Electricians who fit distribution boards in houses and small businesses need a remote switch for heating and lighting circuits that stay on by default. A thermostat or load controller energises its 230 V input to turn them off. The product is a modular contactor for a 35 mm rail, with two poles that are closed at rest.

It stands in a row among other modular devices, often in a damp cellar or in a hallway, where a hum would bring complaints. The user must see its state from the front. An electrician must be able to take it off the rail with a screwdriver while its neighbours stay in place. It is replaced, never repaired. It has to suit IEC 61095.

| Need | Target or limit |
|---|---|
| Made per year | 300,000 |
| Rail | EN 60715, 35 x 7.5 mm, lips 1 mm thick |
| Width | one module, 18 mm at most |
| Height overall | 95 mm at most |
| Depth in front of the rail | 70 mm at most |
| Board cover (DIN 43880) | front part 45 mm high; everything taller within 44 mm of the rail |
| Mass | 150 g at most |
| Switched load | 20 A at 230 V, 50 Hz, resistive, on each pole |
| Impulse withstand | 4 kV, which takes 3 mm of air |
| Control input | 230 V, 50 Hz; must switch from 195 V up |
| Control power while energised | 1.5 W at most |
| Load wires | 1 to 6 mm² stranded, tightened to 1.2 N m |
| Control wires | 1 to 2.5 mm² stranded, tightened to 0.6 N m |
| Touch protection | IP20 |
| Cost to make | under 6 euros |

The designer's answer:

**Fitting two poles and a magnet into 18 mm**

Width is the tightest limit. A 6 mm² conductor of seven strands is about 3.1 mm across, so I give each power terminal a wire window 5 mm wide and 4.2 mm high. With 1 mm steel round it, the clamp is 7 mm wide. Two clamps, a 1.2 mm wall between the poles and two 1 mm case sides add up to 17.2 mm, which leaves 0.8 mm for four clearances. The poles can therefore stand side by side.

Setting one pole in front of the other would free the width. But a deck of fixed contact, moving contact and spring takes 11.3 mm of depth. The case stands 61 mm in front of the rail, so a second deck would bring it to 72 mm, over the limit of 70.

The control terminals can't join the power terminals in one row: 7 + 7 + 5.8 = 19.8 mm. A further row beyond them would add some 13 mm to the 85 mm height and pass 95. So they get their own step in front of the power terminals, ending 44 mm from the rail, just behind the board's cover. The magnet stands within the nose's 45 mm height, and the contacts lie behind it, level with the power terminals.

**Opening 3 mm with a weak magnet**

Each pole must open at least 3 mm of air. A single break needs a stroke of 3.9 mm, counting 0.8 mm of overtravel and 0.1 mm of play. A bridge that breaks at two places needs 1.5 mm at each, so 2.4 mm is enough before tolerance. The single break would halve the spring load where the contacts part, to about 1.9 N. But its magnet gaps there would total 6.1 mm against 3.1, and pull falls roughly with the square of the gap, to between a quarter and a third. My estimate of 4.7 N would drop below 1.6 N. I take the double break, which also splits the arc.

The contacts are closed by springs. Each contact spring has a rate of 70,000 x 0.3⁴ / (8 x 3.1³ x 8) = 0.30 N/mm and is compressed 4.7 mm, which gives 1.4 N a bridge and 0.7 N a tip. These springs push the carrier towards the magnet, so two return springs must beat both. At 0.20 N/mm and 8.6 mm they give 1.73 N each, 3.5 N together against 2.8. The magnet faces 0.7 N at the start, 3.8 N where the bridges lift and 4.4 N at the end.

Could a DC coil do this quietly? At 1.5 W, my winding space (32 mm² of copper, 55 mm mean turn) allows about 220 ampere-turns. Across 3.1 mm of gap that pulls about 0.6 N, against 3.8. It would need electronics to cut back a larger starting current, and the cost target won't carry them. An AC coil does it unaided, because its current falls as the gap closes.

The coil has 8,000 turns of 0.071 mm wire, about 1.9 kilohm. The middle leg is 12 mm by fifteen 0.5 mm sheets, or 90 mm², so the flux density is 230 / (4.44 x 50 x 8,000 x 90e-6) = 1.4 T. The armature is a T whose leg meets the core deep inside the coil, where the pull is greatest. The outer poles touch; the middle ones stay 0.1 mm apart so that remanence can't hold the armature. A copper ring round part of each outer pole delays some of the flux, so the pull never falls to zero, which should keep the armature from humming.

**The blow at each end**

On closing, the core sits against a foam pad squeezed from 3 to 2 mm. On release, the carrier reaches its rubber buffer with about 7 mJ. Lifting the bridges again takes about 1.06 N x 0.8 mm = 0.85 mJ, so the 4 mm buffer must return little more than a tenth. I choose a damping NBR with 10% rebound.

**Carrying 20 A**

Bars and bridges are copper, 4.8 x 1.2 mm. The bridge's 4 mm neck carries 20 / 4.8 = 4.2 A/mm². Only the eight tips are silver-nickel. A bridge made wholly of that alloy would take about 1.1 g, against 0.23 g for its two tips, and the cost target settles it.

One moulded barrier parts the poles, holds all four power terminals and guides the carrier, so the contacts go into the case as one block. Each terminal has a folded steel cage that the screw draws forward, squeezing the wire against the bar. The screw heads sit behind 5 mm holes, and an apron on each cage closes the wire entry as the cage moves.

**Case, rail and flag**

At 150 g the device weighs 1.5 N, so the case can carry its own hook, 2.2 mm thick at the root and 18 mm wide, with no metal foot. A sliding acetal latch takes the lower lip. Its spring needs 3.8 to 6.6 N over 2.2 mm, and a screwdriver pulls it from below. In front, a red flag swings up behind a small window when the coil is on.

The case, cover and barrier are PA6 V0. The carrier and bobbin are PBT-GF30 V0, which hardly swells in damp.

**Making 300,000 a year**

That volume pays for injection moulds and progressive dies. Most moulded walls are about 1 mm, and the main walls of the shells and carrier have 0.5 degrees of draft. Core and armature are stamped, interlocked and ground on the poles. Bars, bridges, coil strips and rings are stamped; cages are folded, tapped, case hardened and zinc plated. Screws are cold headed, tips pressed and sintered, springs coiled, buffer and pad die cut. The armature pin is a bought ISO 2338 dowel, 2 x 14.

Nobody repairs the device, so six brass rivets close the case. Plastic sleeves on the left shell locate the right one and insulate the rivets.

Assembly starts with the terminals, the carrier with its armature, bridges and springs, and the wound coil on its core. The terminals press into the barrier, the carrier slides over it and the magnet follows. Latch, buffer, this block and the foam pad go into the left shell, then the control terminals with their soldered leads, and the flag. The right shell goes on, the rivets are set and the cover snaps in.

**Check against the brief**

- Volume: met by the processes chosen.
- Rail: met. The recess is 35.5 mm and the hook's slot 1.1 mm. Rails with thicker lips won't go in.
- Width: met dry at 18.0 mm, with nothing to spare; missed when damp swells the PA6. Width, nose and the 44 mm step must shrink by swelling and tolerance, which takes clearance.
- Height: met, 85 mm, or 87.2 with the latch pulled.
- Depth: met, 61 mm.
- Board cover: met dry, 45 mm and 44 mm; missed in damp, like the width.
- Mass: met, about 127 g.
- 20 A load: to be tested. I estimate 0.65 W a pole.
- 4 kV: missed on tolerance, and to be tested. An open pole has 2 x 1.5 = 3.0 mm nominal, with no allowance for tolerance. The stroke must grow by that allowance, the coil be reworked for 195 V within 1.5 W, and the buffer be checked for the harder blow. A loosened right-hand screw has an estimated 3.2 mm to the side face, and must keep 3 mm when the case narrows.
- Switching from 195 V: to be tested. I estimate 157 V hot, but 184 V with a damp, swollen case and worn tips. That leaves no room for stronger springs.
- Control power: to be tested, about 1 W.
- Hum: to be tested.
- Wire sizes: met. The control window is 4.2 x 2.8 mm for a 2 mm conductor.
- Torque: missed on paper, and to be tested. 1.2 N m pulls about 1.2 / (0.2 x 4 mm) = 1.5 kN, and the cage's threaded flaps bend under it. All six cages need thicker threaded nuts, to be worked out; these may cost depth. The cage floors must be checked for the same pull.
- IP20: to be tested with the finger.
- Taking it off the rail: met. The latch draws back 2.2 mm, and its nose lies 2.05 mm behind the lip at most.
- State seen from the front: met only from straight ahead, where a 0.25 mm strip of the red lever still shows at the window's edge with the coil off. Missed from above: from about 4 degrees up, the top of the lowered red vane comes into view. Flag and window must change, in a way to be worked out, so that no red shows from ahead or above with the coil off, when the load is live.
- IEC 61095: to be tested.
- Cost: not costed. Plain AC coil, small silver tips, riveted case and moulded hook all serve it.

Two more weak spots remain. The light contact springs mean that a knock much over 6 g for 11 ms may open the poles for a moment. A fault current above roughly 1.2 kA peak may lift and weld the bridges, and the device must then be exchanged. Until then the heating can be turned off only at the board. The leaflet asks for a 20 A gG fuse in the board, the smallest that carries the load, and has the contactor tried after every short circuit. Even this fuse can pass a higher peak, so it must be tested to keep a weld from doing further harm. Both figures are estimates to be tested.

**Weak clamps and a bare 3 mm gap**

The model that follows has none of the changes to cages, stroke, flag and case. The first three and the fuse's test hold up release for safety, the case for the brief.

design.py (build123d, millimetres) builds the pieces and their assembly, and ends with product, the parts list, where each made piece names the folder of its shop programs. Its other words: bodies: what moves as one, the first standing still; joins: how the copies of a body hold; joints: a tree, each at 0 in the pose drawn; stops: copies that meet at the end of a range; loops: pins that close a linkage; couples: gears, screws, belts and cables; followers: pushed along until they touch; springs: their two ends; order: each copy with the way it comes from, and how far; show: about six seconds of the product at work; stands: false if it is held, hung or bolted down; mounted: what a wall, door or bench holds; along: threaded on before the wire is fixed; in_place: wound, tied or threaded where it sits; yearly: how many are made in a year; spec: the ratings, loads, sizes and flows of such a product; tools: tool points with their payload; harnesses: wires and cables with their ends, holds and runs, cut to length. Part 1 of 2:

FILE: design.py
"""Modular AC contactor for a 35 mm rail: 18 mm, 20 A, two normally closed poles, 230 V coil.

Pieces are drawn lying on their side: X runs from the back to the front,
Y up from the rail's middle, Z to the left from the seam.
"""
from functools import cache
from math import asin, degrees, sqrt

from build123d import *


CUT = Mode.SUBTRACT
DRAFT = 0.5
PLAY = 0.2  # running clearance of moulded pieces
SNUG = 0.1  # round what only lies in the case

# Case
HALF, TOP, DEPTH = 9, 40.5, 65.5
NOSE, SHOULDER = 22.5, 48.5  # DIN 43880 cover window: nose 45 high, 44 in front of the rail
NOSE_R, BOW, EDGE_R = 2, 0.5, 0.3
STEP, TERRACE = 31, 29.5  # top of the coil step, face of the power screws
BEVEL_X, BEVEL_Y = 1.5, 2
WALL, RIB, INNER, ROOF, SKIN = 1.2, 1, 8, 39, 0.9
PANEL_X, PANEL_W, PANEL_H, PANEL_R, PANEL_DEEP = 43.3, 23.5, 24.7, 2.5, 0.25
SEAM_W, SEAM_DEEP = 0.2, 0.3

# Foot for the EN 60715 rail 35 x 7.5
FLOOR, RECESS, RAIL_SLOT = 4.5, 17.75, 1.1
HOOK_X, HOOK_TIP, HOOK_Y, HOOK_ROOT = 1.5, 1, 15.2, 29
HUMP_X, HUMP_Y = 0.7, 5
LIP_X, LIP_Y, NICK_X, NICK_Y = 2, -20, 3, -21.3
BACK = FLOOR + WALL

# Rivets
FRONT_RIVETS = [(62.4, 19.7), (62.4, -19.7)]
POLE_RIVET, LATCH_RIVET, HOOK_RIVET = (22.5, 27.5), (10.7, -26.4), (3.2, 25.5)
BARRIER_RIVETS = [POLE_RIVET, (POLE_RIVET[0], -POLE_RIVET[1]), LATCH_RIVET]
REAR_RIVETS = BARRIER_RIVETS + [HOOK_RIVET]
RIVETS = FRONT_RIVETS + REAR_RIVETS
SEAT_D, SEAT_Z, RIVET_HEAD_D, RIVET_HEAD_H = 4.2, 7.7, 3.8, 0.4
RIVET_D, RIVET_BORE, RIVET_BORE_L, RIVET_TAIL_D = 2, 1.3, 1.5, 3.2
BOSS_D, SEAT_BOSS_D, SEAT_BOSS_Z, SLEEVE_D, SLEEVE_L = 5.2, 6.2, 6.9, 3.7, 6.5
FRONT_SLEEVE_X = FRONT_RIVETS[0][0] - SLEEVE_D / 2

# Cover and window
COVER_X = 64.1
WINDOW_Y, WINDOW_Z, WINDOW_H, WINDOW_W = 13.4, -5.8, 3.5, 2.5
PANE_T, PANE_RIM, PANE_GRIP = 1, 0.7, 0.08
CATCH_X, CATCH_Y, SNAP_W, BARB, BARB_L = 57, 17.8, 6, 0.6, 1.6

# IEC 60999 cage terminals: M4 for 6 mm2 on the poles, M3 for 2.5 mm2 on the coil
POLE_Y, POLE_Z, COIL_Y, ACCESS_D = 34.3, 4.4, 26.1, 5
POWER = dict(d=4, pitch=0.7, length=7.5, tip=17.2, strip=1, window=5, long=6, opening=4.2, wall=(ROOF, TOP))
COIL = dict(d=3, pitch=0.5, length=6, tip=39.1, strip=0.8, window=4.2, long=4.6, opening=2.8, wall=(STEP - WALL, STEP))
CAGE_GAP, THROAT, FLARE_X, FLARE_Z = 0.3, 0.5, 0.5, 0.2  # the mouths keep a finger off the cage's apron
HEAD_D, HEAD_H, DOME = 5.6, 2.4, 0.7
CROSS_L, CROSS_W, CROSS_DEEP, SLOT_DEEP, CONE_D, CONE_DEEP = 4.2, 1, 2, 1.3, 2.8, 2.5  # for a size 2 bit; straight flanks
STRIP_W, STRIP_NECK, STRIP_EAR_W, STRIP_TOP = 4, 2.6, 7, STEP - WALL - SNUG
STRIP_EAR_Y, TAG_END, TAG_Y, TAG_HOLE = COIL_Y + COIL["long"] / 2 + SNUG, 18, 19.7, 1.2

# Contacts
STROKE, OVERTRAVEL = 2.4, 0.8
BAR_T, BAR_W, BAR_R, BAR_X, BAR_END, RISER_Y, BAR_TOP = 1.2, 4.8, 1, 9, 4.6, 20, 38.1
BAR_EAR_W, REAR_EAR_Y, FRONT_EAR_Y = 7, (13, 17), (25, STEP - PLAY)
GROOVE_L, GROOVE_W, GROOVE_DEEP, GROOVE_Y = 3, 0.6, 0.2, [POLE_Y + 2.4 * n for n in (-1, 0, 1)]
TIP_D, TIP_H, TIP_CROWN, TIP_SHANK, TIP_TAIL_D, TIP_TAIL_H, TIP_Y = 3.6, 0.8, 0.2, 1.8, 2.4, 0.3, 7.2
BRIDGE_X = BAR_X + BAR_T + 2 * TIP_H
BRIDGE_L, BRIDGE_NECK, PIP_D, PIP_H = 19, 4, 2.2, 0.6

# Barrier between the poles
BARRIER_T, BARRIER_X, BARRIER_TOP, BARRIER_RIB_Z, SEAM_LAP = 1.2, BACK + PLAY, 39.8, 6.7, 3.5
CHAMBER_Y, GUARD_T, WEDGE = 11.5, 1.3, 0.08

# Magnet
STACK, LEG, OUTER_LEG, CORE_Y, YOKE, CORNER = 7.8, 6, 10.4, 16, 5.5, 3.5  # 15 sheets
CORE_X, POLE_X, ARMATURE_X, REMANENCE_GAP = 60.5, 46, 21.5, 0.1  # the middle legs meet deep in the coil, where the pull is greatest
OUTER_POLE_X = ARMATURE_X + YOKE + STROKE
CORE_L, ARMATURE_L = CORE_X - OUTER_POLE_X, POLE_X - STROKE - ARMATURE_X
RING_T, RING_WEB, RING_Y, RING_SLOT, DOVETAIL = 1.1, 1, 12.7, 1.5, 0.3
PIN_D, PIN_L, PIN_X, PIN_GRIP = 2, 14, ARMATURE_X + YOKE / 2, 0.03
BOBBIN_L, BOBBIN_WALL, FLANGE_T, BUILD = 25.2, 0.9, 1, 2.8  # the build is 2.6 of wire and two turns of tape
BOBBIN_X, FLANGE_Y = CORE_X - YOKE - BOBBIN_L, OUTER_LEG - PLAY
TUBE_H, TUBE_W = (2 * (half + PLAY + BOBBIN_WALL) for half in (LEG, STACK / 2))
COIL_PIN_D, COIL_PIN_L, COIL_PIN_Y, COIL_PIN_Z, SOCKET_D, SOCKET_L, SLIT_Y = 1.1, 6.5, 8.5, 6.3, 3, 2.5, 5.5
PAD_T, PAD_L, PAD_SQUEEZE, PAD_RIB, PAD_RAMP = 3, 10, 1, 1.6, 1.5

# Carrier, buffer and flag
PLATE_X, BUFFER_X, TOWER_Y, LAP, LAP_Y = ARMATURE_X - WALL, HUMP_X + WALL, 3, 4, RISER_Y - WALL - PLAY
BUFFER_T, BUFFER_SINK = BARRIER_X - BUFFER_X, 0.6
CHEEK_Y, CHEEK_Z, PEG_D, PEG_L = 3, 6, 2.7, 9
ARM_Y, ARM_Z = (10.5, 13.9), (-5.7, -6.6)
PIVOT, POST_D, PIVOT_D, CRANK, CRANK_PIN_D = (49.5, 18.5), 3, 1.8, 6, 1.6
CRANK_AT = (-STROKE / 2, -sqrt(CRANK**2 - (STROKE / 2) ** 2))
SWING = 2 * degrees(asin(STROKE / 2 / CRANK))
FLAG_Z, FLAG_T, VANE_X, VANE_H, VANE_W = -6.8, 1, 61, 4.2, 3.3

# Latch, with a pocket for a screwdriver
LATCH_W, LATCH_X, LATCH_END, LOOP_R = 11.5, (1.1, FLOOR - PLAY), -44.5, 3
EYE_W, EYE_Y, EYE_DEEP, NOTCH_W, NOTCH_DEEP = 7.4, (-42.7, -39.7), 2.2, 2.6, 0.4
LATCH_TIP, LATCH_LAND, LATCH_STOP, LATCH_TRAVEL = -15.7, 0.4, -22.5, 2.2
LATCH_SLOT, LUG_Y = (1.3, 0.9), -34  # the slot narrows to the rail's 1 mm lip, too gently for the lip to cam the latch out

# Springs
RETURN_Y, RETURN_SEAT, CUP_L = 19.3, 34, 3.6  # the preload beats both contact springs; the hot magnet beats it at low voltage
RETURN_SPRING = dict(wire=0.35, outer=3.6, active_coils=19, free_length=21.1, fitted_length=RETURN_SEAT - ARMATURE_X)
CONTACT_SPRING = dict(wire=0.3, outer=3.4, active_coils=8, free_length=12, fitted_length=PLATE_X - BRIDGE_X - BAR_T)
LATCH_SPRING = dict(wire=0.4, outer=3, active_coils=10, free_length=13, fitted_length=10)
LATCH_SPRING_X, LATCH_SPRING_Z = sum(LATCH_X) / 2, INNER - PLAY - LATCH_SPRING["outer"] / 2
SPRING_END_Y = LUG_Y + LATCH_SPRING["fitted_length"]


def rectangle(x0, x1, y0, y1):
    return [(x0, y0), (x1, y0), (x1, y1), (x0, y1)]


def flipped(points):
    """The same corners below the rail's middle."""
    return [(x, -y) for x, y in reversed(points)]


def draw(sketch, z0, z1, mode=Mode.ADD, draft=DRAFT):
    """Extrudes a sketch from z0 to z1, narrowing by the draft."""
    root = Plane(origin=(0, 0, z0), z_dir=(0, 0, z1 - z0))
    solids = [Solid.extrude(face.moved(Pos(Z=z0)), (0, 0, z1 - z0)) for face in sketch.faces()]
    if draft:
        solids = [solid.draft(solid.faces().filter_by(Axis.Z, reverse=True), root, draft) for solid in solids]
    add(solids, mode=mode)


def prism(points, z0, z1, mode=Mode.ADD, draft=DRAFT):
    with BuildSketch() as outline:
        Polygon(*points, align=None)
    draw(outline.sketch, z0, z1, mode, draft)


def block(x0, x1, y0, y1, z0, z1, mode=Mode.ADD, draft=DRAFT):
    prism(rectangle(x0, x1, y0, y1), z0, z1, mode, draft)


def pair(x0, x1, y0, y1, z0, z1, mode=Mode.ADD, draft=DRAFT):
    """A block above the rail's middle and its twin below."""
    for end in (1, -1):
        block(x0, x1, end * y0, end * y1, z0, z1, mode, draft)


def posts(places, d, z0, z1, mode=Mode.ADD, draft=DRAFT):
    with BuildSketch() as circles:
        with Locations(*places):
            Circle(d / 2)
    draw(circles.sketch, z0, z1, mode, draft)


def both_ends(points):
    return [points, flipped(points)]


def ribs(outlines, height):
    """Ribs that stand on the middle plane, above and below the rail's middle."""
    with BuildSketch() as plan:
        for outline in outlines:
            for points in both_ends(outline):
                Polygon(*points, align=None)
    draw(plan.sketch, 0, height)


def rebate(outlines, depth, draft=0, play=SNUG):
    """Cuts room for another piece, from the seam."""
    with BuildSketch() as room:
        for outline in outlines:
            Polygon(*outline, align=None)
        offset(amount=play, kind=Kind.INTERSECTION)
    draw(room.sketch, 0, depth, CUT, draft)


def along_y(points, y0, y1, mode=Mode.ADD):
    """Extrudes an outline of (X, Z) from y0 to y1."""
    with BuildSketch(Plane.XZ.offset(-y0)) as outline:
        Polygon(*points, align=None)
    add(Solid.extrude(outline.sketch.face(), (0, y1 - y0, 0)), mode=mode)


def screw_holes():
    with BuildSketch() as holes:
        with GridLocations(2 * POLE_Y, 2 * POLE_Z, 2, 2):
            Circle(ACCESS_D / 2)
    return holes.sketch


def wire_room(size):
    """Depths between which a wire enters the open cage."""
    return size["tip"] - BAR_T - size["opening"], size["tip"] - BAR_T


def cage_travel(size):
    """The round corners of the floor meet the bar a little before the floor does."""
    return size["opening"] - size["strip"] / 5


def funnel(size, end, z):
    """A wire entry: its throat is as wide as the cage's window, and its mouth takes the insulation."""
    (floor, bar), (inside, outside) = wire_room(size), size["wall"]
    with BuildPart() as entry:
        for y, flare in ((inside - SNUG, 0), (outside, 1)):
            with BuildSketch(Plane.XZ.offset(-end * y)):
                with Locations(((floor - THROAT + bar - SNUG) / 2, z)):
                    Rectangle(size["opening"] + THROAT - SNUG + 2 * flare * FLARE_X, size["window"] + PLAY + 2 * flare * FLARE_Z)
        loft()
    return entry.part


def side_view():
    """Outline of the case with its cover."""
    upper = [(0, HOOK_ROOT), (0, TOP), (TERRACE - BEVEL_X, TOP), (TERRACE, TOP - BEVEL_Y), (TERRACE, STEP),
             (SHOULDER, STEP), (SHOULDER, NOSE), (DEPTH - BOW, NOSE)]
    foot = [(0, LIP_Y), (NICK_X, LIP_Y), (NICK_X, -RECESS), (FLOOR, -RECESS), (FLOOR, -HUMP_Y), (HUMP_X, -HUMP_Y),
            (HUMP_X, HUMP_Y), (FLOOR, HUMP_Y), (FLOOR, RECESS), (FLOOR - RAIL_SLOT, RECESS),
            (HOOK_X + HOOK_TIP, HOOK_Y), (HOOK_X, HOOK_Y)]
    with BuildSketch() as view:
        with BuildLine():
            Polyline(*flipped(upper[1:]), *foot, *upper)
            ThreePointArc((DEPTH - BOW, NOSE), (DEPTH, 0), (DEPTH - BOW, -NOSE))
        make_face()
        fillet(view.vertices().group_by(Axis.X)[-1], NOSE_R)
        fillet(view.vertices().sort_by_distance((0, LIP_Y))[0], LIP_X - 0.5)
    return view.sketch


@cache
def shell_outside():
    """The left half of the case, still solid."""
    with BuildSketch() as view:
        add(side_view())
        Polygon(*rectangle(COVER_X, DEPTH + 1, -TOP, TOP), align=None, mode=CUT)
    with BuildPart() as outside:
        draw(view.sketch, 0, HALF)
        fillet(outside.faces().sort_by(Axis.Z)[-1].edges().filter_by(lambda e: FLOOR < e.center().X < COVER_X - NOSE_R), EDGE_R)
        posts(RIVETS, SEAT_D, SEAT_Z, HALF, CUT, 0)
    return outside.part


def side_panel():
    with BuildSketch() as panel:
        with Locations((PANEL_X, 0)):
            RectangleRounded(PANEL_W, PANEL_H, PANEL_R)
    return panel.sketch


def barrier_outline():
    """From the back wall to the terrace and into both end walls; the carrier stands in its cut-out."""
    edge, front, ledge = PLATE_X - BUFFER_SINK, TERRACE - SKIN - SNUG, NOSE - WALL + PLAY
    corner = terrace_wall()[0][0] - PLAY
    upper = [(edge, ledge), (front, ledge), (front, ROOF - RIB), (corner, ROOF - SNUG), (corner, BARRIER_TOP), (BARRIER_X, BARRIER_TOP)]
    return upper + flipped(upper)


def terrace_wall():
    """Section of the skin in front of the power screws, which the left shell carries across both poles; its foot keys behind the step."""
    back = TERRACE - BEVEL_X - WALL / 2
    return [(back, TOP), (back, ROOF), (TERRACE - SKIN, ROOF - RIB + PLAY), (TERRACE - SKIN, STEP - WALL),
            (TERRACE, STEP - WALL), (TERRACE, TOP - BEVEL_Y), (TERRACE - BEVEL_X, TOP)]


@cache
def half_shell():
    """What both shells have alike, as the left one."""
    loft, ledge = STEP - WALL, NOSE - WALL
    room = [*terrace_wall()[1:4], (SHOULDER - WALL, loft), (SHOULDER - WALL, ledge),
            (FRONT_RIVETS[0][0], ledge), (FRONT_RIVETS[0][0], CATCH_Y), (DEPTH, CATCH_Y)]
    rear = [(BACK, -ROOF), (BACK, WALL - HUMP_Y), (BUFFER_X, WALL - HUMP_Y), (BUFFER_X, HUMP_Y - WALL), (BACK, HUMP_Y - WALL),
            (BACK, RECESS + WALL), (2 * WALL, RECESS + WALL), (WALL, HOOK_ROOT), (WALL, ROOF)]
    wire, strip = wire_room(COIL)
    floor, guide, cheek = wire - COIL["strip"], COIL["long"] / 2 + PLAY, COIL["window"] / 2 + COIL["strip"] + PLAY
    pad = CORE_X + PAD_T - PAD_SQUEEZE
    into = WALL / 2
    with BuildPart() as shell:
        add(shell_outside())
        prism(room + flipped(room) + rear, 0, INNER, CUT)

        # Wall that guides the carrier; pockets of the coil terminals
        pair(POWER["tip"] + WALL + 2 * PLAY, SHOULDER - into, ledge, NOSE, INNER, 0)
        pair(floor - WALL, floor, ledge + into, COIL_Y + 2 * RIB, INNER, 0)
        pair(strip - WALL, strip, COIL_Y + guide, loft + into, INNER, (COIL["window"] + PLAY) / 2)
        for way, wall in ((-1, ledge + into), (1, loft + into)):
            pair(floor - into, SHOULDER - into, COIL_Y + way * RIB / 2, COIL_Y + way * 1.5 * RIB, INNER, cheek)
            pair(COIL["tip"] + PLAY, COIL["tip"] + PLAY + RIB, COIL_Y + way * guide, wall, INNER, 0)

        # Saddles of the return springs; seats of the bobbin, the core and its pad; catches for the cover
        pair(ARMATURE_X + 2 * STROKE, RETURN_SEAT - WALL, RETURN_Y - RIB / 2, RETURN_Y + RIB / 2, INNER, RETURN_SPRING["outer"] / 2 + PLAY)
        block(BOBBIN_X - WALL, BOBBIN_X, -OUTER_LEG - RIB, OUTER_LEG + RIB, INNER, -FLAG_Z)
        pair(BOBBIN_X - WALL, BOBBIN_X + 2 * FLANGE_T, FLANGE_Y + SNUG, OUTER_LEG + RIB, INNER, -FLAG_Z)
        block(CORE_X - YOKE / 2 - RIB, CORE_X - YOKE / 2, -STACK / 2, STACK / 2, INNER, STACK / 2 + PLAY)
        block(pad, pad + PAD_RIB, -PAD_L / 2 - RIB, PAD_L / 2 + RIB, INNER, 0)
        along_y([(pad, 0), (pad + PAD_SQUEEZE, 0), (pad, PAD_RAMP)], -PAD_L, PAD_L, CUT)
        pair(CORE_X + PLAY, pad + PAD_RIB, PAD_L / 2 + PLAY, PAD_L / 2 + PLAY + RIB, INNER, 0)
        pair(CATCH_X, FRONT_RIVETS[0][0] + into, CATCH_Y, CATCH_Y + WALL, INNER, 0)

        # Rivet bosses, flat where the snap arms pass
        posts(RIVETS, BOSS_D, INNER, 0)
        pair(CATCH_X, DEPTH, CORE_Y, CATCH_Y, INNER, 0, CUT, -DRAFT)
        posts(RIVETS, SEAT_BOSS_D, INNER, SEAT_BOSS_Z)
        add(shell_outside(), mode=Mode.INTERSECT)
        posts(RIVETS, RIVET_D + SNUG, SEAT_Z, 0, CUT, -DRAFT)

        # Room for the barrier and the coil strips
        rebate([barrier_outline()], BARRIER_T / 2)
        pair(strip - SNUG, COIL["tip"] + SNUG, ledge - SNUG, NOSE + SNUG, 0, STRIP_NECK / 2 + SNUG, CUT, 0)

        # Channel of the latch
        block(LATCH_X[0] - SNUG, FLOOR, -ROOF - SNUG / 2, LATCH_STOP + SNUG / 2, 0, INNER, CUT)
        block(LATCH_X[0] - SNUG, FLOOR, -TOP - 1, -RECESS + 1, 0, LATCH_W / 2 + PLAY, CUT)
        block(LIP_X, NICK_X, NICK_Y, LIP_Y + RIB, HALF, 0, CUT)

        # Wire entries
        add([funnel(size, end, z) for size, z in ((POWER, POLE_Z), (COIL, 0)) for end in (1, -1)], mode=CUT)

        # Coil screw holes, and the seam that passes them
        with BuildSketch(Plane.YZ.offset(SHOULDER)):
            with Locations((COIL_Y, 0), (-COIL_Y, 0)):
                Circle(ACCESS_D / 2)
        extrude(amount=-WALL - PLAY, mode=CUT)
        pair(SHOULDER - SEAM_DEEP, SHOULDER + 1, NOSE + SNUG, STEP + 1, 0, SEAM_W / 2, CUT, 0)
    return shell.part


def front_sleeve():
    return rectangle(FRONT_SLEEVE_X, COVER_X, CATCH_Y, NOSE - WALL)


def cup_wall():
    """The stretch of wall between a return spring and a coil terminal, which the left shell carries across the seam."""
    return rectangle(TERRACE + RIB, RETURN_SEAT + 2 * WALL, NOSE - WALL, NOSE)


def make_left_shell():
    shield = CORE_Y + SNUG
    with BuildPart() as shell:
        add(half_shell())
        for outline in both_ends(terrace_wall()):
            prism(outline, 0, -HALF)
        with BuildSketch(Plane.YZ.offset(TERRACE)):
            add(screw_holes())
        extrude(amount=-SKIN - SNUG, mode=CUT)
        draw(side_panel(), HALF, HALF - PANEL_DEEP, CUT, 0)

        # Sleeves that locate the barrier and the right shell and insulate all six rivets
        posts(REAR_RIVETS, SLEEVE_D, BARRIER_T / 2, -SLEEVE_L)
        for outline in both_ends(front_sleeve()):
            prism(outline, 0, -SLEEVE_L)
        posts(RIVETS, RIVET_D + SNUG, SEAT_Z, -SLEEVE_L, CUT, -DRAFT)

        # Cups of the return springs, whose inner walls run on between the coil tags and the core
        pair(RETURN_SEAT - 2 * RIB, COIL["tip"] + 4 * RIB, shield, shield + RIB, INNER, ARM_Z[0])
        pair(RETURN_SEAT, RETURN_SEAT + WALL, shield + RIB / 2, NOSE - WALL / 2, INNER, -CUP_L)
        for outline in both_ends(cup_wall()):
            prism(outline, 0, -CUP_L)

        # Ribs beside the core, the flag's post, and the seat of the latch spring
        pair(PIVOT[0] - RIB / 2, PIVOT[0] + RIB / 2, shield, NOSE - WALL / 2, INNER, 0)
        posts([PIVOT], POST_D, INNER, FLAG_Z + SNUG)
        posts([PIVOT], PIVOT_D, FLAG_Z + SNUG, FLAG_Z + SNUG - FLAG_T, draft=0)
        block(LATCH_X[0] - RIB / 2, FLOOR + RIB / 2, LUG_Y - WALL, LUG_Y, INNER, LATCH_SPRING_Z - LATCH_SPRING["outer"] / 2)
    return shell.part


def make_right_shell():
    seat, low, high = COVER_X - PANE_T - SNUG, WINDOW_Y - WINDOW_H / 2, WINDOW_Y + WINDOW_H / 2
    with BuildPart() as shell:
        add(half_shell().mirror(Plane.XY))

        # Ribs that back the pane
        for span in ((low - RIB, low), (high, CATCH_Y + PLAY)):
            block(seat - RIB, seat, *span, -INNER, WINDOW_Z + WINDOW_W / 2)

        # Room for what the left shell carries across the seam
        rebate(both_ends(terrace_wall()), -HALF, DRAFT, 1.5 * SNUG)
        rebate(both_ends(front_sleeve()), -SLEEVE_L - PLAY, DRAFT)
        rebate(both_ends(cup_wall()), -CUP_L - PLAY, DRAFT)
        posts(REAR_RIVETS, SLEEVE_D + SNUG, 0, -SLEEVE_L - PLAY, CUT)
    return shell.part


def make_cover():
    arm, hook = CATCH_Y - SNUG, CATCH_X - PLAY
    with BuildPart() as cover:
        with BuildSketch():
            add(side_view())
            Polygon(*rectangle(COVER_X, DEPTH + 1, -TOP, TOP), align=None, mode=Mode.INTERSECT)
        extrude(amount=HALF, both=True)
        fillet(cover.edges().filter_by(GeomType.CIRCLE), EDGE_R)
        for side in (1, -1):
            posts(FRONT_RIVETS, SEAT_D, side * SEAT_Z, side * HALF, CUT, 0)
            pair(COVER_X - RIB, COVER_X, PAD_L / 2 + 2 * RIB, OUTER_LEG, side * (INNER - SNUG), side * (INNER - SNUG - RIB), draft=0)
        with BuildSketch(Plane.YZ.offset(COVER_X)):
            with Locations((WINDOW_Y, WINDOW_Z)):
                Rectangle(WINDOW_H, WINDOW_W)
        extrude(amount=DEPTH - COVER_X, mode=CUT)

        # Snap arms
        tip = hook - BARB_L
        snap = [(COVER_X, arm), (hook, arm - SNUG), (hook, arm + BARB), (hook - PLAY, arm + BARB),
                (tip, arm - PLAY), (tip, arm - RIB + SNUG), (COVER_X, arm - RIB)]
        for outline in both_ends(snap):
            prism(outline, -SNAP_W / 2, SNAP_W / 2, draft=0)
    return cover.part


def make_pane():
    """Pressed into the window from behind."""
    with BuildPart() as pane:
        with BuildSketch(Plane.YZ):
            Rectangle(WINDOW_H + PANE_GRIP, WINDOW_W + PANE_GRIP)
        extrude(amount=PANE_T)
        with BuildSketch(Plane.YZ):
            Rectangle(WINDOW_H + 2 * PANE_RIM, WINDOW_W + 2 * PANE_RIM)
        extrude(amount=-PANE_T)
    return pane.part


def make_barrier():
    """The fixed wall between the poles. Its ribs hold all four terminals and guide the carrier, so the contacts go into the case as one block."""
    wire, bar = wire_room(POWER)
    seat, front, guard = wire - POWER["strip"], POWER["tip"] + SNUG, TERRACE - SKIN - SNUG
    near, far = (POLE_Y + way * (POWER["long"] / 2 + PLAY) for way in (-1, 1))
    riser, guide, stop = RISER_Y + BAR_T + SNUG, TOWER_Y + PLAY, near - RIB + SNUG
    heel = BAR_X + BAR_T + BAR_R + PLAY
    with BuildPart() as barrier:
        prism(barrier_outline(), 0, BARRIER_T / 2, draft=0)

        # Guide of the carrier; each bar is wedged between two ribs behind it and the chamber's wall
        ribs([rectangle(BARRIER_X, BAR_X + BAR_T + TIP_H / 2, guide, guide + WALL),
              rectangle(BAR_X - WALL, BAR_X, guide, BAR_END + RIB),
              rectangle(BARRIER_X, BAR_X, REAR_EAR_Y[0] + RIB, REAR_EAR_Y[0] + RIB + WALL),
              rectangle(BAR_X + BAR_T - WEDGE, PLATE_X - LAP - BUFFER_SINK, CHAMBER_Y, CHAMBER_Y + RIB)], BARRIER_RIB_Z)

        # Walls behind and before the bar, which run on as the wire's stop and the cage's seat
        behind = [(heel, riser), (bar - BAR_R, riser), (bar, riser + BAR_R), (bar, near), (seat, near), (seat, far - RIB),
                  (seat - WALL, far - RIB), (seat - WALL, stop), (bar - WALL, stop), (bar - WALL, riser + WALL), (heel, riser + WALL)]
        before = [(heel, RISER_Y - WALL), (front + WALL, RISER_Y - WALL), (front + WALL, stop), (guard - RIB, stop), (guard - RIB, near),
                  (front, near), (front, RISER_Y - SNUG), (heel, RISER_Y - SNUG)]
        ribs([behind, before], BARRIER_RIB_Z)

        # Guard that takes the screw's head, cheek beside the wire entry, flange over the seam of the back wall
        ribs([[(guard - GUARD_T, stop), (guard, stop), (guard, ROOF - RIB), (guard - WALL / 2, far + RIB - SNUG),
               (front, far + RIB - SNUG), (front, far), (guard - GUARD_T, far)]], INNER - SNUG)
        pair(BARRIER_X + RIB / 2, front + RIB, far, ROOF - SNUG, 0, POLE_Z - POWER["window"] / 2 - SNUG)
        pair(BARRIER_X, BARRIER_X + RIB, guide, ROOF - SNUG, 0, SEAM_LAP)
        mirror(about=Plane.XY)

        posts(BARRIER_RIVETS, SLEEVE_D + PLAY, -BARRIER_T, BARRIER_T, CUT, 0)
        with BuildSketch(Plane.YZ.offset(guard)):
            add(screw_holes())
        extrude(amount=-GUARD_T, mode=CUT)
    return barrier.part


def bridge_window():
    """Narrow where the bridge's neck runs; wide at the front, where the bridge is put through before its spring."""
    ledge, wide = BRIDGE_X - OVERTRAVEL, PLATE_X - LAP
    neck, ends = ((width + PLAY + SNUG) / 2 for width in (BRIDGE_NECK, BAR_W))
    half = [(ledge, neck), (wide - RIB / 2, neck), (wide, ends), (PLATE_X, ends)]
    return [(x, POLE_Z + z) for x, z in half + flipped(half)]


def barrier_slot():
    """Runs from the carrier's plate to its tail."""
    half = [(PLATE_X, BARRIER_T / 2 + PLAY), (BUFFER_X, BARRIER_T / 2 + 2 * PLAY)]
    return half + flipped(half)


def make_carrier():
    """Two towers that straddle the barrier, a bridge in each."""
    cheek, end, web = STACK / 2 + PLAY, NOSE - WALL - PLAY, min(z for _, z in bridge_window())
    slot, thin = PIVOT[0] + CRANK_AT[0], web - 1.5 * SNUG
    with BuildPart() as carrier:
        plate = [(PLATE_X, TOWER_Y), (PLATE_X + PLAY, end), (ARMATURE_X, end)]
        prism(plate + flipped(plate), 0, INNER - PLAY)

        # Tower with its window, the spring's pip and a cored tail
        block(BARRIER_X, PLATE_X + RIB / 2, -TOWER_Y, TOWER_Y, 0, INNER - PLAY)
        block(0, BRIDGE_X - OVERTRAVEL - WALL, WALL - TOWER_Y, TOWER_Y - WALL, INNER, web, CUT)
        along_y(bridge_window(), -TOWER_Y, TOWER_Y, CUT)
        with BuildSketch(Plane.YZ.offset(PLATE_X + SNUG)):
            with Locations((0, POLE_Z)):
                Circle(PIP_D / 2)
        extrude(amount=-PIP_H - SNUG)

        # Lip that laps the barrier's edge over the whole stroke
        with BuildSketch(Plane.YZ.offset(PLATE_X - LAP)):
            Polygon((-LAP_Y, 0), (LAP_Y, 0), (LAP_Y, thin), (TOWER_Y, web), (-TOWER_Y, web), (-LAP_Y, thin), align=None)
        extrude(amount=LAP + RIB / 2)

        # Cheek for the armature pin
        block(ARMATURE_X - SNUG, ARMATURE_X + YOKE, -CHEEK_Y, CHEEK_Y, cheek, CHEEK_Z, draft=0)
        posts([(PIN_X, 0)], PIN_D - PIN_GRIP, 0, CHEEK_Z, CUT, 0)
        mirror(about=Plane.XY)
        along_y(barrier_slot(), -NOSE, NOSE, CUT)

        # Rods that carry the return springs
        with BuildSketch(Plane.YZ.offset(ARMATURE_X - SNUG)):
            with Locations((RETURN_Y, 0), (-RETURN_Y, 0)):
                Circle(PEG_D / 2)
        extrude(amount=PEG_L)

        # Arm with a fork for the flag's crank
        fork = (CRANK_PIN_D + PLAY) / 2
        block(ARMATURE_X - SNUG, slot + fork + WALL, *ARM_Y, *ARM_Z, draft=0)
        block(slot - fork, slot + fork, ARM_Y[0] + RIB, ARM_Y[1], *ARM_Z, CUT, 0)
    return carrier.part


def make_flag():
    """About its pivot, with the vane down."""
    vane = Vector(VANE_X - PIVOT[0], WINDOW_Y - PIVOT[1]).rotate(Axis.Z, -SWING)
    with BuildSketch() as blade:
        with Locations(Pos(vane) * Rot(Z=-SWING)):
            Rectangle(RIB, VANE_H)
    with BuildPart() as flag:
        with BuildSketch():
            Circle(PIVOT_D / 2 + WALL)
            for end in (Vector(CRANK_AT), vane * 0.9):
                SlotCenterPoint(end / 2, end, 2 * WALL)
            add(blade.sketch)
            Circle((PIVOT_D + PLAY) / 2, mode=CUT)
        extrude(amount=-FLAG_T)
        posts([CRANK_AT], CRANK_PIN_D, 0, ARM_Z[0] - FLAG_Z, draft=0)
        draw(blade.sketch, 0, VANE_W - FLAG_T, draft=0)
    return flag.part


def make_latch():
    back, front = LATCH_X
    nose, root = (FLOOR - slot for slot in LATCH_SLOT)
    body_end, notch = LATCH_TRAVEL - ROOF, LATCH_SPRING_Z - LATCH_SPRING["outer"] / 2 - PLAY
    ramp = nose - LATCH_LAND - back  # at 45 degrees, for the lower lip of the EN 60715 rail
    with BuildPart() as latch:
        with BuildSketch(Plane.YZ.offset(back)) as plan:
            Polygon(*rectangle(LATCH_END, LATCH_TIP, -LATCH_W / 2, LATCH_W / 2), align=None)
            fillet(plan.vertices().group_by(Axis.X)[0], LOOP_R)
            Polygon(*rectangle(body_end, LATCH_STOP, PLAY - INNER, INNER - PLAY), align=None)
            with Locations((LATCH_END, 0)):
                Rectangle(2 * NOTCH_DEEP, NOTCH_W, mode=CUT)
        extrude(amount=front - back)
        block(front - EYE_DEEP, front, *EYE_Y, -EYE_W / 2, EYE_W / 2, CUT, 0)
        prism([(nose, LATCH_TIP), (root, -RECESS - PLAY), (front, -RECESS - PLAY), (front, LATCH_TIP)], -HALF, HALF, CUT, 0)
        prism([(back, LATCH_TIP), (back, LATCH_TIP - ramp), (back + ramp, LATCH_TIP)], -HALF, HALF, CUT, 0)

        # Two cored pockets, and the notch and tongue for the spring
        for z0, z1 in ((WALL / 2, notch - WALL), (-WALL / 2, WALL + PLAY - INNER)):
            block(back, front - WALL, body_end + WALL, LATCH_STOP - WALL, z0, z1, CUT, 0)
        block(back, front, LUG_Y - WALL - PLAY, SPRING_END_Y, notch, INNER, CUT, 0)
        with Locations((LATCH_SPRING_X, SPRING_END_Y, LATCH_SPRING_Z)):
            Box(WALL, 2 * RIB, WALL + 2 * PLAY, align=(Align.CENTER, Align.MAX, Align.CENTER))
    return latch.part


def make_core():
    """An E of laminations, its back on X = 0; the corners keep away from the front rivets."""
    floor, wall = CORE_L - RING_SLOT, RING_Y - RING_WEB - SNUG
    slot = [(floor, wall), (CORE_L, wall), (CORE_L, RING_Y), (floor + RING_T, RING_Y), (floor, RING_Y + DOVETAIL)]
    with BuildPart() as core:
        block(0, CORE_L, -CORE_Y, CORE_Y, -STACK / 2, STACK / 2, draft=0)
        chamfer(core.edges().filter_by(Axis.Z).group_by(Axis.X)[0], CORNER)
        pair(YOKE, CORE_L, LEG, OUTER_LEG, -STACK, STACK, CUT, 0)
        block(CORE_X - POLE_X - REMANENCE_GAP, CORE_L, -LEG, LEG, -STACK, STACK, CUT, 0)
        for outline in both_ends(slot):
            prism(outline, -STACK, STACK, CUT, 0)
    return core.part


def make_armature():
    """A T of laminations, its back on X = 0."""
    with BuildPart() as armature:
        block(0, YOKE, -CORE_Y, CORE_Y, -STACK / 2, STACK / 2, draft=0)
        block(YOKE, ARMATURE_L, -LEG, LEG, -STACK / 2, STACK / 2, draft=0)
        posts([(YOKE / 2, 0)], PIN_D + PLAY, -STACK, STACK, CUT, 0)
    return armature.part


def make_shading_ring():
    """As staked into the dovetail of its slot."""
    half = (CORE_Y - RING_Y) / 2
    with BuildPart() as ring:
        with BuildSketch():
            RectangleRounded(2 * (half + RING_WEB), STACK + 2 * RING_WEB, RING_WEB)
        extrude(amount=RING_T)
        with BuildSketch(Plane.XZ):
            Polygon((DOVETAIL - half, 0), (half, 0), (half, RING_T), (-half, RING_T), align=None)
        extrude(amount=STACK / 2, both=True, mode=CUT)
    return ring.part


def make_bobbin():
    """About its middle."""
    with BuildPart() as bobbin:
        block(BOBBIN_L / 2 - FLANGE_T, BOBBIN_L / 2, -FLANGE_Y, FLANGE_Y, 0, INNER - SNUG)
        mirror(about=Plane.XY)
        with BuildSketch(Plane.YZ):
            RectangleRounded(TUBE_H, TUBE_W, BOBBIN_WALL)
        extrude(amount=(BOBBIN_L - FLANGE_T) / 2)
        with BuildSketch(Plane.YZ.offset(BOBBIN_L / 2)):
            Rectangle(2 * (LEG + PLAY + SNUG), STACK + 2 * (PLAY + SNUG))
        extrude(amount=-BOBBIN_L / 2, taper=DRAFT, mode=CUT)
        mirror(about=Plane.YZ)

        # Sockets moulded round the coil pins, and slits that lead the wire's ends out past the turns
        front = Plane.YZ.offset(BOBBIN_L / 2 + SOCKET_L)
        for d, deep, mode in ((SOCKET_D, SOCKET_L + FLANGE_T / 2, Mode.ADD), (COIL_PIN_D, SOCKET_L, CUT)):
            with BuildSketch(front):
                with Locations((COIL_PIN_Y, COIL_PIN_Z), (-COIL_PIN_Y, COIL_PIN_Z)):
                    Circle(d / 2)
            extrude(amount=-deep, mode=mode)
        pair(BOBBIN_L / 2 - FLANGE_T, BOBBIN_L / 2, SLIT_Y - RIB / 2, SLIT_Y + RIB / 2, TUBE_W / 2, INNER, CUT, 0)
    return bobbin.part


def make_coil_pin():
    with BuildPart() as pin:
        posts([(0, 0)], COIL_PIN_D, 0, COIL_PIN_L, draft=0)
    return pin.part


def make_winding():
    with BuildPart() as winding:
        with BuildSketch(Plane.YZ):
            RectangleRounded(TUBE_H + 2 * BUILD, TUBE_W + 2 * BUILD, BOBBIN_WALL + BUILD)
            RectangleRounded(TUBE_H, TUBE_W, BOBBIN_WALL, mode=CUT)
        extrude(amount=BOBBIN_L / 2 - FLANGE_T, both=True)
    return winding.part


def make_pad():
    """At its free thickness; the core sinks into it."""
    with BuildPart() as pad:
        with BuildSketch():
            RectangleRounded(PAD_L, 2 * (INNER - SNUG), PAD_T / 2)
        extrude(amount=PAD_T)
    return pad.part


def make_buffer():
    """Lies in the hump and takes the carrier's blow when the coil lets go."""
    with BuildPart() as buffer:
        with BuildSketch():
            RectangleRounded(2 * (HUMP_Y - WALL - PLAY), 2 * (INNER - PLAY), RIB / 2)
        extrude(amount=BUFFER_T)
    return buffer.part


def make_fixed_bar():
    """A Z from the fixed tip to the terminal; its ears lie between side wall and barrier and take the screw's torque."""
    rear, front = BAR_X + BAR_T / 2, POWER["tip"] - BAR_T / 2
    riser = RISER_Y + BAR_T / 2
    with BuildPart() as bar:
        with BuildSketch():
            with BuildLine():
                FilletPolyline((rear, BAR_END), (rear, riser), (front, riser), (front, BAR_TOP), radius=BAR_R + BAR_T / 2)
            trace(line_width=BAR_T)
        extrude(amount=BAR_W / 2, both=True)
        for leg, span in ((rear, REAR_EAR_Y), (front, FRONT_EAR_Y)):
            block(leg - BAR_T / 2, leg + BAR_T / 2, *span, -BAR_EAR_W / 2, BAR_EAR_W / 2, draft=0)
        with BuildSketch(Plane.YZ.offset(BAR_X)):
            with Locations((TIP_Y, 0)):
                Circle(TIP_SHANK / 2)
        extrude(amount=BAR_T, mode=CUT)

        # Grooves that bite the wire
        with BuildSketch(Plane.YZ.offset(front - BAR_T / 2)):
            with Locations(*[(y, 0) for y in GROOVE_Y]):
                Rectangle(GROOVE_W, GROOVE_L)
        extrude(amount=GROOVE_DEEP, mode=CUT)
    return bar.part


def bridge_outline():
    """Its neck runs in the carrier's window."""
    neck = TOWER_Y + PLAY
    quarter = [(neck, BRIDGE_NECK / 2), (neck, BAR_W / 2), (BRIDGE_L / 2, BAR_W / 2)]
    half = quarter + flipped(quarter)
    return half + [(-x, -y) for x, y in half]


def make_bridge():
    with BuildPart() as bridge:
        with BuildSketch() as plan:
            Polygon(*bridge_outline(), align=None)
            fillet(plan.vertices(), SNUG)
            with GridLocations(2 * TIP_Y, 0, 2, 1):
                Circle(TIP_SHANK / 2, mode=CUT)
        extrude(amount=BAR_T)
        posts([(0, 0)], PIP_D, BAR_T, BAR_T + PIP_H, draft=0)
        posts([(0, 0)], PIP_D, 0, PIP_H, CUT, 0)
    return bridge.part


def make_tip():
    """A crowned contact rivet, with its tail staked."""
    rim, shank, tail = (TIP_D / 2, TIP_H - TIP_CROWN), TIP_SHANK / 2, -BAR_T - TIP_TAIL_H
    with BuildPart() as tip:
        with BuildSketch(Plane.XZ):
            with BuildLine():
                Polyline((0, TIP_H), (0, tail), (TIP_TAIL_D / 2, tail), (TIP_TAIL_D / 2, -BAR_T), (shank, -BAR_T), (shank, 0), (TIP_D / 2, 0), rim)
                TangentArc((0, TIP_H), rim, tangent=(1, 0))
            make_face()
        revolve()
    return tip.part


def strip_outline():
    """The neck lies in the wall's slot and the ears on two ribs; the lead is soldered in the tag."""
    near, far = NOSE - WALL - SNUG, NOSE + SNUG
    half = [(TAG_END, STRIP_W / 2), (near, STRIP_W / 2), (near, STRIP_NECK / 2), (far, STRIP_NECK / 2), (far, STRIP_W / 2),
            (STRIP_EAR_Y, STRIP_W / 2), (STRIP_EAR_Y, STRIP_EAR_W / 2), (STRIP_TOP, STRIP_EAR_W / 2)]
    return half + flipped(half)


def make_coil_strip():
    with BuildPart() as strip:
        with BuildSketch():
            Polygon(*strip_outline(), align=None)
            with Locations((TAG_Y, 0)):
                Circle(TAG_HOLE / 2, mode=CUT)
        extrude(amount=BAR_T)
    return strip.part


def cage_line(size):
    """Middle of the strip, from the end of the inner flap round to the end of the outer one."""
    t = size["strip"]
    side, floor, inner = (size["window"] + t) / 2, -BAR_T - size["opening"] - t / 2, CAGE_GAP + t / 2
    outer = inner + t + SNUG
    return [(side - 0.75 * t, inner), (-side, inner), (-side, floor), (side, floor), (side, outer), (-side, outer)]


def apron_width(size):
    return size["window"] - size["strip"] - 2 * PLAY


def cage(size):
    """Folded from strip and tapped through both flaps. The wire lies along Z; the screw's tip is at Y = 0."""
    t, line = size["strip"], cage_line(size)
    floor, mouth = line[2][1], size["long"] / 2 + t
    with BuildPart() as folded:
        with BuildSketch():
            with BuildLine():
                FilletPolyline(*line, radius=t)
            trace(line_width=t)
        extrude(amount=size["long"] / 2, both=True)

        # Apron, which shuts the entry behind the rising floor
        with BuildSketch(Plane.YZ):
            with BuildLine():
                FilletPolyline((floor, 0), (floor, mouth), (floor + t / 2 - cage_travel(size), mouth), radius=t)
            trace(line_width=t)
        extrude(amount=apron_width(size) / 2, both=True)
        with BuildSketch(Plane.ZX):
            Circle(size["d"] / 2)
        extrude(amount=size["length"], mode=CUT)
    return folded.part


def make_power_cage():
    return cage(POWER)


def make_coil_cage():
    return cage(COIL)


def screw(size):
    """Domed head with cross and slot; the tip is at Z = 0."""
    r, rim, under = size["d"] / 2, HEAD_D / 2, size["length"]
    top, point = under + HEAD_H, size["pitch"] / 2
    with BuildPart() as bolt:
        with BuildSketch(Plane.XZ):
            with BuildLine():
                Polyline((CONE_D / 2, top), (0, top - CONE_DEEP), (0, 0), (r - point, 0), (r, point), (r, under), (rim, under), (rim, top - DOME))
                TangentArc((CONE_D / 2, top), (rim, top - DOME), tangent=(1, 0))
            make_face()
        revolve()
        with BuildSketch(Plane.XY.offset(top)):
            Rectangle(CROSS_L, CROSS_W)
            Rectangle(CROSS_W, CROSS_L)
        extrude(amount=-CROSS_DEEP, mode=CUT)
        with BuildSketch(Plane.XY.offset(top)):
            Rectangle(2 * HEAD_D, CROSS_W)
        extrude(amount=-SLOT_DEEP, mode=CUT)
    return bolt.part


def make_power_screw():
    return screw(POWER)


def make_coil_screw():
    return screw(COIL)


def make_rivet():
    """Semi-tubular, with its tail rolled over."""
    with BuildPart() as rivet:
        posts([(0, 0)], RIVET_D, -SEAT_Z, SEAT_Z, draft=0)
        posts([(0, 0)], RIVET_HEAD_D, SEAT_Z, SEAT_Z + RIVET_HEAD_H, draft=0)
        posts([(0, 0)], RIVET_TAIL_D, -SEAT_Z, -SEAT_Z - RIVET_HEAD_H, draft=0)
        posts([(0, 0)], RIVET_BORE, -HALF, RIVET_BORE_L - SEAT_Z, CUT, 0)
    return rivet.part


def make_pin():
    """ISO 2338 dowel."""
    with BuildPart() as pin:
        posts([(0, 0)], PIN_D, 0, PIN_L, draft=0)
        chamfer(pin.edges().filter_by(GeomType.CIRCLE), PIN_D / 10)
    return pin.part


def spring(size):
    with BuildPart() as coils:
        with BuildSketch():
            Circle(size["outer"] / 2)
            Circle(size["outer"] / 2 - size["wire"], mode=CUT)
        extrude(amount=size["fitted_length"])
    return coils.part


def make_return_spring():
    return spring(RETURN_SPRING)


def make_contact_spring():
    return spring(CONTACT_SPRING)


def make_latch_spring():
    return spring(LATCH_SPRING)


# Upright as on its rail, the latch's end at z = 0, the front toward -y
CASE = Plane(origin=(0, 0, -LATCH_END), x_dir=(0, -1, 0), z_dir=(-1, 0, 0)).location
FRONT, REAR, LEFT, RIGHT, UP, DOWN = [0, -1, 0], [0, 1, 0], [-1, 0, 0], [1, 0, 0], [0, 0, 1], [0, 0, -1]
ENDS = (1, -1)
POLES = [(end, side * POLE_Z) for side in (1, -1) for end in ENDS]  # R1, R2, R3, R4
SCREW_TURNS = (10, 0, 15, 5, 15, 40)


def at(x, y, z=0):
    return list((CASE * Pos(x, y, z)).position)


def facing(x, y, z=0, way=1, turn=0):
    """A place whose Z points to the front (or the rear) and whose X points up."""
    return CASE * Plane(origin=(x, y, z), x_dir=(0, 1, 0), z_dir=(way, 0, 0)).location * Rot(Z=turn)

if __name__ == "__main__":
    bar, tip, bridge, coil_pin, rivet = make_fixed_bar(), make_tip(), make_bridge(), make_coil_pin(), make_rivet()
    power_cage, power_screw, coil_cage, coil_screw = make_power_cage(), make_power_screw(), make_coil_cage(), make_coil_screw()
    strip, ring, return_spring, contact_spring = make_coil_strip(), make_shading_ring(), make_return_spring(), make_contact_spring()
    assembly = Compound(children=[
        CASE * make_left_shell(),  # Left shell-1
        CASE * make_right_shell(),  # Right shell-1
        CASE * make_cover(),  # Cover-1
        CASE * Pos(COVER_X, WINDOW_Y, WINDOW_Z) * make_pane(),  # Pane-1
        *[CASE * Pos(x, y) * rivet for x, y in RIVETS],  # Rivet
        CASE * make_barrier(),  # Barrier-1
        facing(BUFFER_X, 0) * make_buffer(),  # Buffer-1
        *[CASE * Pos(Z=z) * Rot(X=90 - 90 * end) * bar for end, z in POLES],  # Fixed bar
        *[facing(BAR_X + BAR_T, end * TIP_Y, z) * tip for end, z in POLES],  # Contact tip
        *[facing(BRIDGE_X, end * TIP_Y, z, -1) * tip for end, z in POLES],  # Contact tip
        *[facing(BRIDGE_X, 0, z) * bridge for z in (POLE_Z, -POLE_Z)],  # Bridge
        *[facing(BRIDGE_X + BAR_T, 0, z) * contact_spring for z in (POLE_Z, -POLE_Z)],  # Contact spring
        *[facing(POWER["tip"], end * POLE_Y, z, turn=90 * end) * Rot(X=90) * power_cage for end, z in POLES],  # Power cage
        *[facing(POWER["tip"], end * POLE_Y, z, turn=90 + turn) * power_screw for (end, z), turn in zip(POLES, SCREW_TURNS)],  # Power screw
        *[facing(COIL["tip"] - BAR_T, 0, turn=turn) * strip for turn in (0, 180)],  # Coil strip
        *[facing(COIL["tip"], end * COIL_Y, turn=90 * end) * Rot(X=90) * coil_cage for end in ENDS],  # Coil cage
        *[facing(COIL["tip"], end * COIL_Y, turn=90 + turn) * coil_screw for end, turn in zip(ENDS, SCREW_TURNS[4:])],  # Coil screw
        CASE * make_carrier(),  # Carrier-1
        CASE * Pos(ARMATURE_X) * make_armature(),  # Armature-1
        CASE * Pos(PIN_X, 0, -PIN_L / 2) * make_pin(),  # Armature pin-1
        *[facing(ARMATURE_X, end * RETURN_Y) * return_spring for end in ENDS],  # Return spring
        CASE * Pos(CORE_X) * Rot(Z=180) * make_core(),  # Core-1
        *[facing(OUTER_POLE_X + RING_SLOT, end * (RING_Y + CORE_Y) / 2, way=-1, turn=90 - 90 * end) * ring for end in ENDS],  # Shading ring
        CASE * Pos(BOBBIN_X + BOBBIN_L / 2) * make_bobbin(),  # Bobbin-1
        CASE * Pos(BOBBIN_X + BOBBIN_L / 2) * make_winding(),  # Winding-1
        *[facing(CORE_X - YOKE, end * COIL_PIN_Y, COIL_PIN_Z) * coil_pin for end in ENDS],  # Coil pin
        facing(CORE_X - PAD_SQUEEZE, 0) * make_pad(),  # Core pad-1
        CASE * Pos(*PIVOT, FLAG_Z) * make_flag(),  # Flag-1
        CASE * make_latch(),  # Latch-1
        CASE * Pos(LATCH_SPRING_X, LUG_Y, LATCH_SPRING_Z) * Rot(X=-90) * make_latch_spring(),  # Latch spring-1
    ])

# Each terminal: its marking, cage, screw, bar, sizes and place
TERMINALS = [(f"R{n}", f"Power cage-{n}", f"Power screw-{n}", f"Fixed bar-{n}", POWER, (end * POLE_Y, z)) for n, (end, z) in enumerate(POLES, 1)]
TERMINALS += [(f"A{n}", f"Coil cage-{n}", f"Coil screw-{n}", f"Coil strip-{n}", COIL, (end * COIL_Y, 0)) for n, end in enumerate(ENDS, 1)]
GREY = "#dcdbdc plastic"


def made(name, material, finish, **more):
    """An entry of the piece list."""
    return {name: {"folder": name.lower().replace(" ", "_"), "material": material, "finish": finish, **more}}


def thread(size, male):
    return [{"male": male, "d": size["d"], "pitch": size["pitch"], "from": [0, 0, 0], "to": [0, 0, size["length"]] if male else [0, CAGE_GAP + 2 * size["strip"] + SNUG, 0]}]


def put(copies, way, travel=25):
    return {"put": copies.split(", "), "from": way, "travel": travel}


def terminal_steps(name, cage, screw, bar, size, place):
    """The cage goes on from the end that has no ears."""
    tip = [put(f"Contact tip-{name[1]}", FRONT)] if size is POWER else []
    return {"group": name, "steps": [{"put": [bar]}, *tip, put(cage, UP if (place[0] > 0) == (size is POWER) else DOWN), put(screw, FRONT)]}


def coil_wiring(n, end):
    """An end of the winding, out through its slit and dip soldered on its pin; and the lead from there to the terminal's tag."""
    flange, pin, name = CORE_X - YOKE, f"Coil pin-{n}", f"A{n}"
    inward = DOWN if end > 0 else UP
    return [
        {"name": f"Coil end {name}", "after": "Winding-1",
         "ends": {"coil": {"on": "Winding-1", "by": "lead", "at": at(flange - FLANGE_T, end * SLIT_Y, COIL_PIN_Z), "out": FRONT},
                  "pin": {"on": pin, "by": "solder", "at": at(flange + SOCKET_L + RIB, end * (COIL_PIN_Y - COIL_PIN_D / 2), COIL_PIN_Z), "out": inward}},
         "runs": [["coil", 6, "pin"]], "wires": [[name, "coil.1", "pin.1", "0.004 mm2 red", 0.015]]},
        {"name": f"Coil lead {name}", "after": "@A2",
         "ends": {"pin": {"on": pin, "by": "solder", "at": at(flange + COIL_PIN_L - 2 * RIB, end * (COIL_PIN_Y + COIL_PIN_D / 2), COIL_PIN_Z), "out": UP if end > 0 else DOWN},
                  "tag": {"on": f"Coil strip-{n}", "by": "solder", "at": at(COIL["tip"], end * TAG_Y), "out": FRONT}},
         "runs": [["pin", 28, at(PIVOT[0], end * (OUTER_LEG + CORE_Y) / 2, COIL_PIN_Z), at(PIVOT[0] - 4, end * TAG_Y, STACK / 2), "tag"]],
         "wires": [[name, "pin.1", "tag.1", f"AWG28 PTFE 600 V {'brown' if end > 0 else 'blue'}", 0.015]]}]


product = {
    "name": "Modular AC contactor, 20 A, 2 NC",
    "yearly": 300000,
    "pieces": {
        **made("Left shell", "PA6 V0", GREY),
        **made("Right shell", "PA6 V0", GREY),
        **made("Cover", "PA6 V0", GREY),
        **made("Pane", "PC V0", "clear"),
        **made("Rivet", "brass C260", "tin", set=True),
        **made("Barrier", "PA6 V0", GREY),
        **made("Buffer", "rubber NBR", "black rubber"),  # a damping grade, with a rebound of 10%
        **made("Fixed bar", "copper ETP", "silver"),
        **made("Contact tip", "silver contact AgNi", "silver", set=True),
        **made("Bridge", "copper ETP", "silver"),
        **made("Contact spring", "stainless steel 304", "stainless steel"),
        **made("Power cage", "steel DC01", "zinc steel", threads=thread(POWER, False)),
        **made("Power screw", "bolt steel 23MnB4", "nickel", threads=thread(POWER, True)),
        **made("Coil strip", "brass C260", "tin"),
        **made("Coil cage", "steel DC01", "zinc steel", threads=thread(COIL, False)),
        **made("Coil screw", "bolt steel 23MnB4", "nickel", threads=thread(COIL, True)),
        **made("Carrier", "PBT-GF30 V0", "black plastic"),
        **made("Armature", "electrical steel M400-50A", "steel"),
        "Armature pin": {"bought": f"ISO2338 {PIN_D}x{PIN_L}"},
        **made("Return spring", "stainless steel 304", "stainless steel"),
        **made("Core", "electrical steel M400-50A", "steel"),
        **made("Shading ring", "copper ETP", "copper", set=True),
        **made("Bobbin", "PBT-GF30 V0", "black plastic"),
        **made("Winding", "copper winding", "copper"),  # wrapped in insulating tape
        **made("Coil pin", "brass C260", "tin"),
        **made("Core pad", "foam", "black foam"),  # microcellular polyurethane
        **made("Flag", "PA6 V0", "#d8201c plastic"),
        **made("Latch", "acetal (POM)", "#0f5fc0 plastic"),
        **made("Latch spring", "stainless steel 304", "stainless steel"),
    },
    "bodies": {
        "frame": ["Left shell-1"],
        "carrier": ["Carrier-1", "Armature-1", "Armature pin-1"],  # the armature floats 0.1 on its pin to bed on the core
        **{f"bridge {n}": [f"Bridge-{n}", f"Contact tip-{2 * n + 3}", f"Contact tip-{2 * n + 4}"] for n in (1, 2)},
        "flag": ["Flag-1"],
        "latch": ["Latch-1"],
        **{f"cage {name}": [cage] for name, cage, *_ in TERMINALS},
        **{f"screw {name}": [screw] for name, _, screw, *_ in TERMINALS},
    },
    "joins": [
        *[[f"Rivet-{n}", "Right shell-1", "stake"] for n in range(1, 7)],
        ["Cover-1", "Left shell-1", "snap"], ["Cover-1", "Right shell-1", "snap"],
        *[[f"Shading ring-{n}", "Core-1", "stake"] for n in (1, 2)],
        *[[f"Contact tip-{n}", f"Fixed bar-{n}", "stake"] for n in range(1, 5)],
        *[[f"Contact tip-{n + 4}", f"Bridge-{(n + 1) // 2}", "stake"] for n in range(1, 5)],
        *[[f"Fixed bar-{n}", "Barrier-1", "press"] for n in range(1, 5)],
        *[["Bobbin-1", f"Coil pin-{n}", "overmould"] for n in (1, 2)],
        ["Armature pin-1", "Carrier-1", "press"], ["Pane-1", "Cover-1", "press"],
    ],
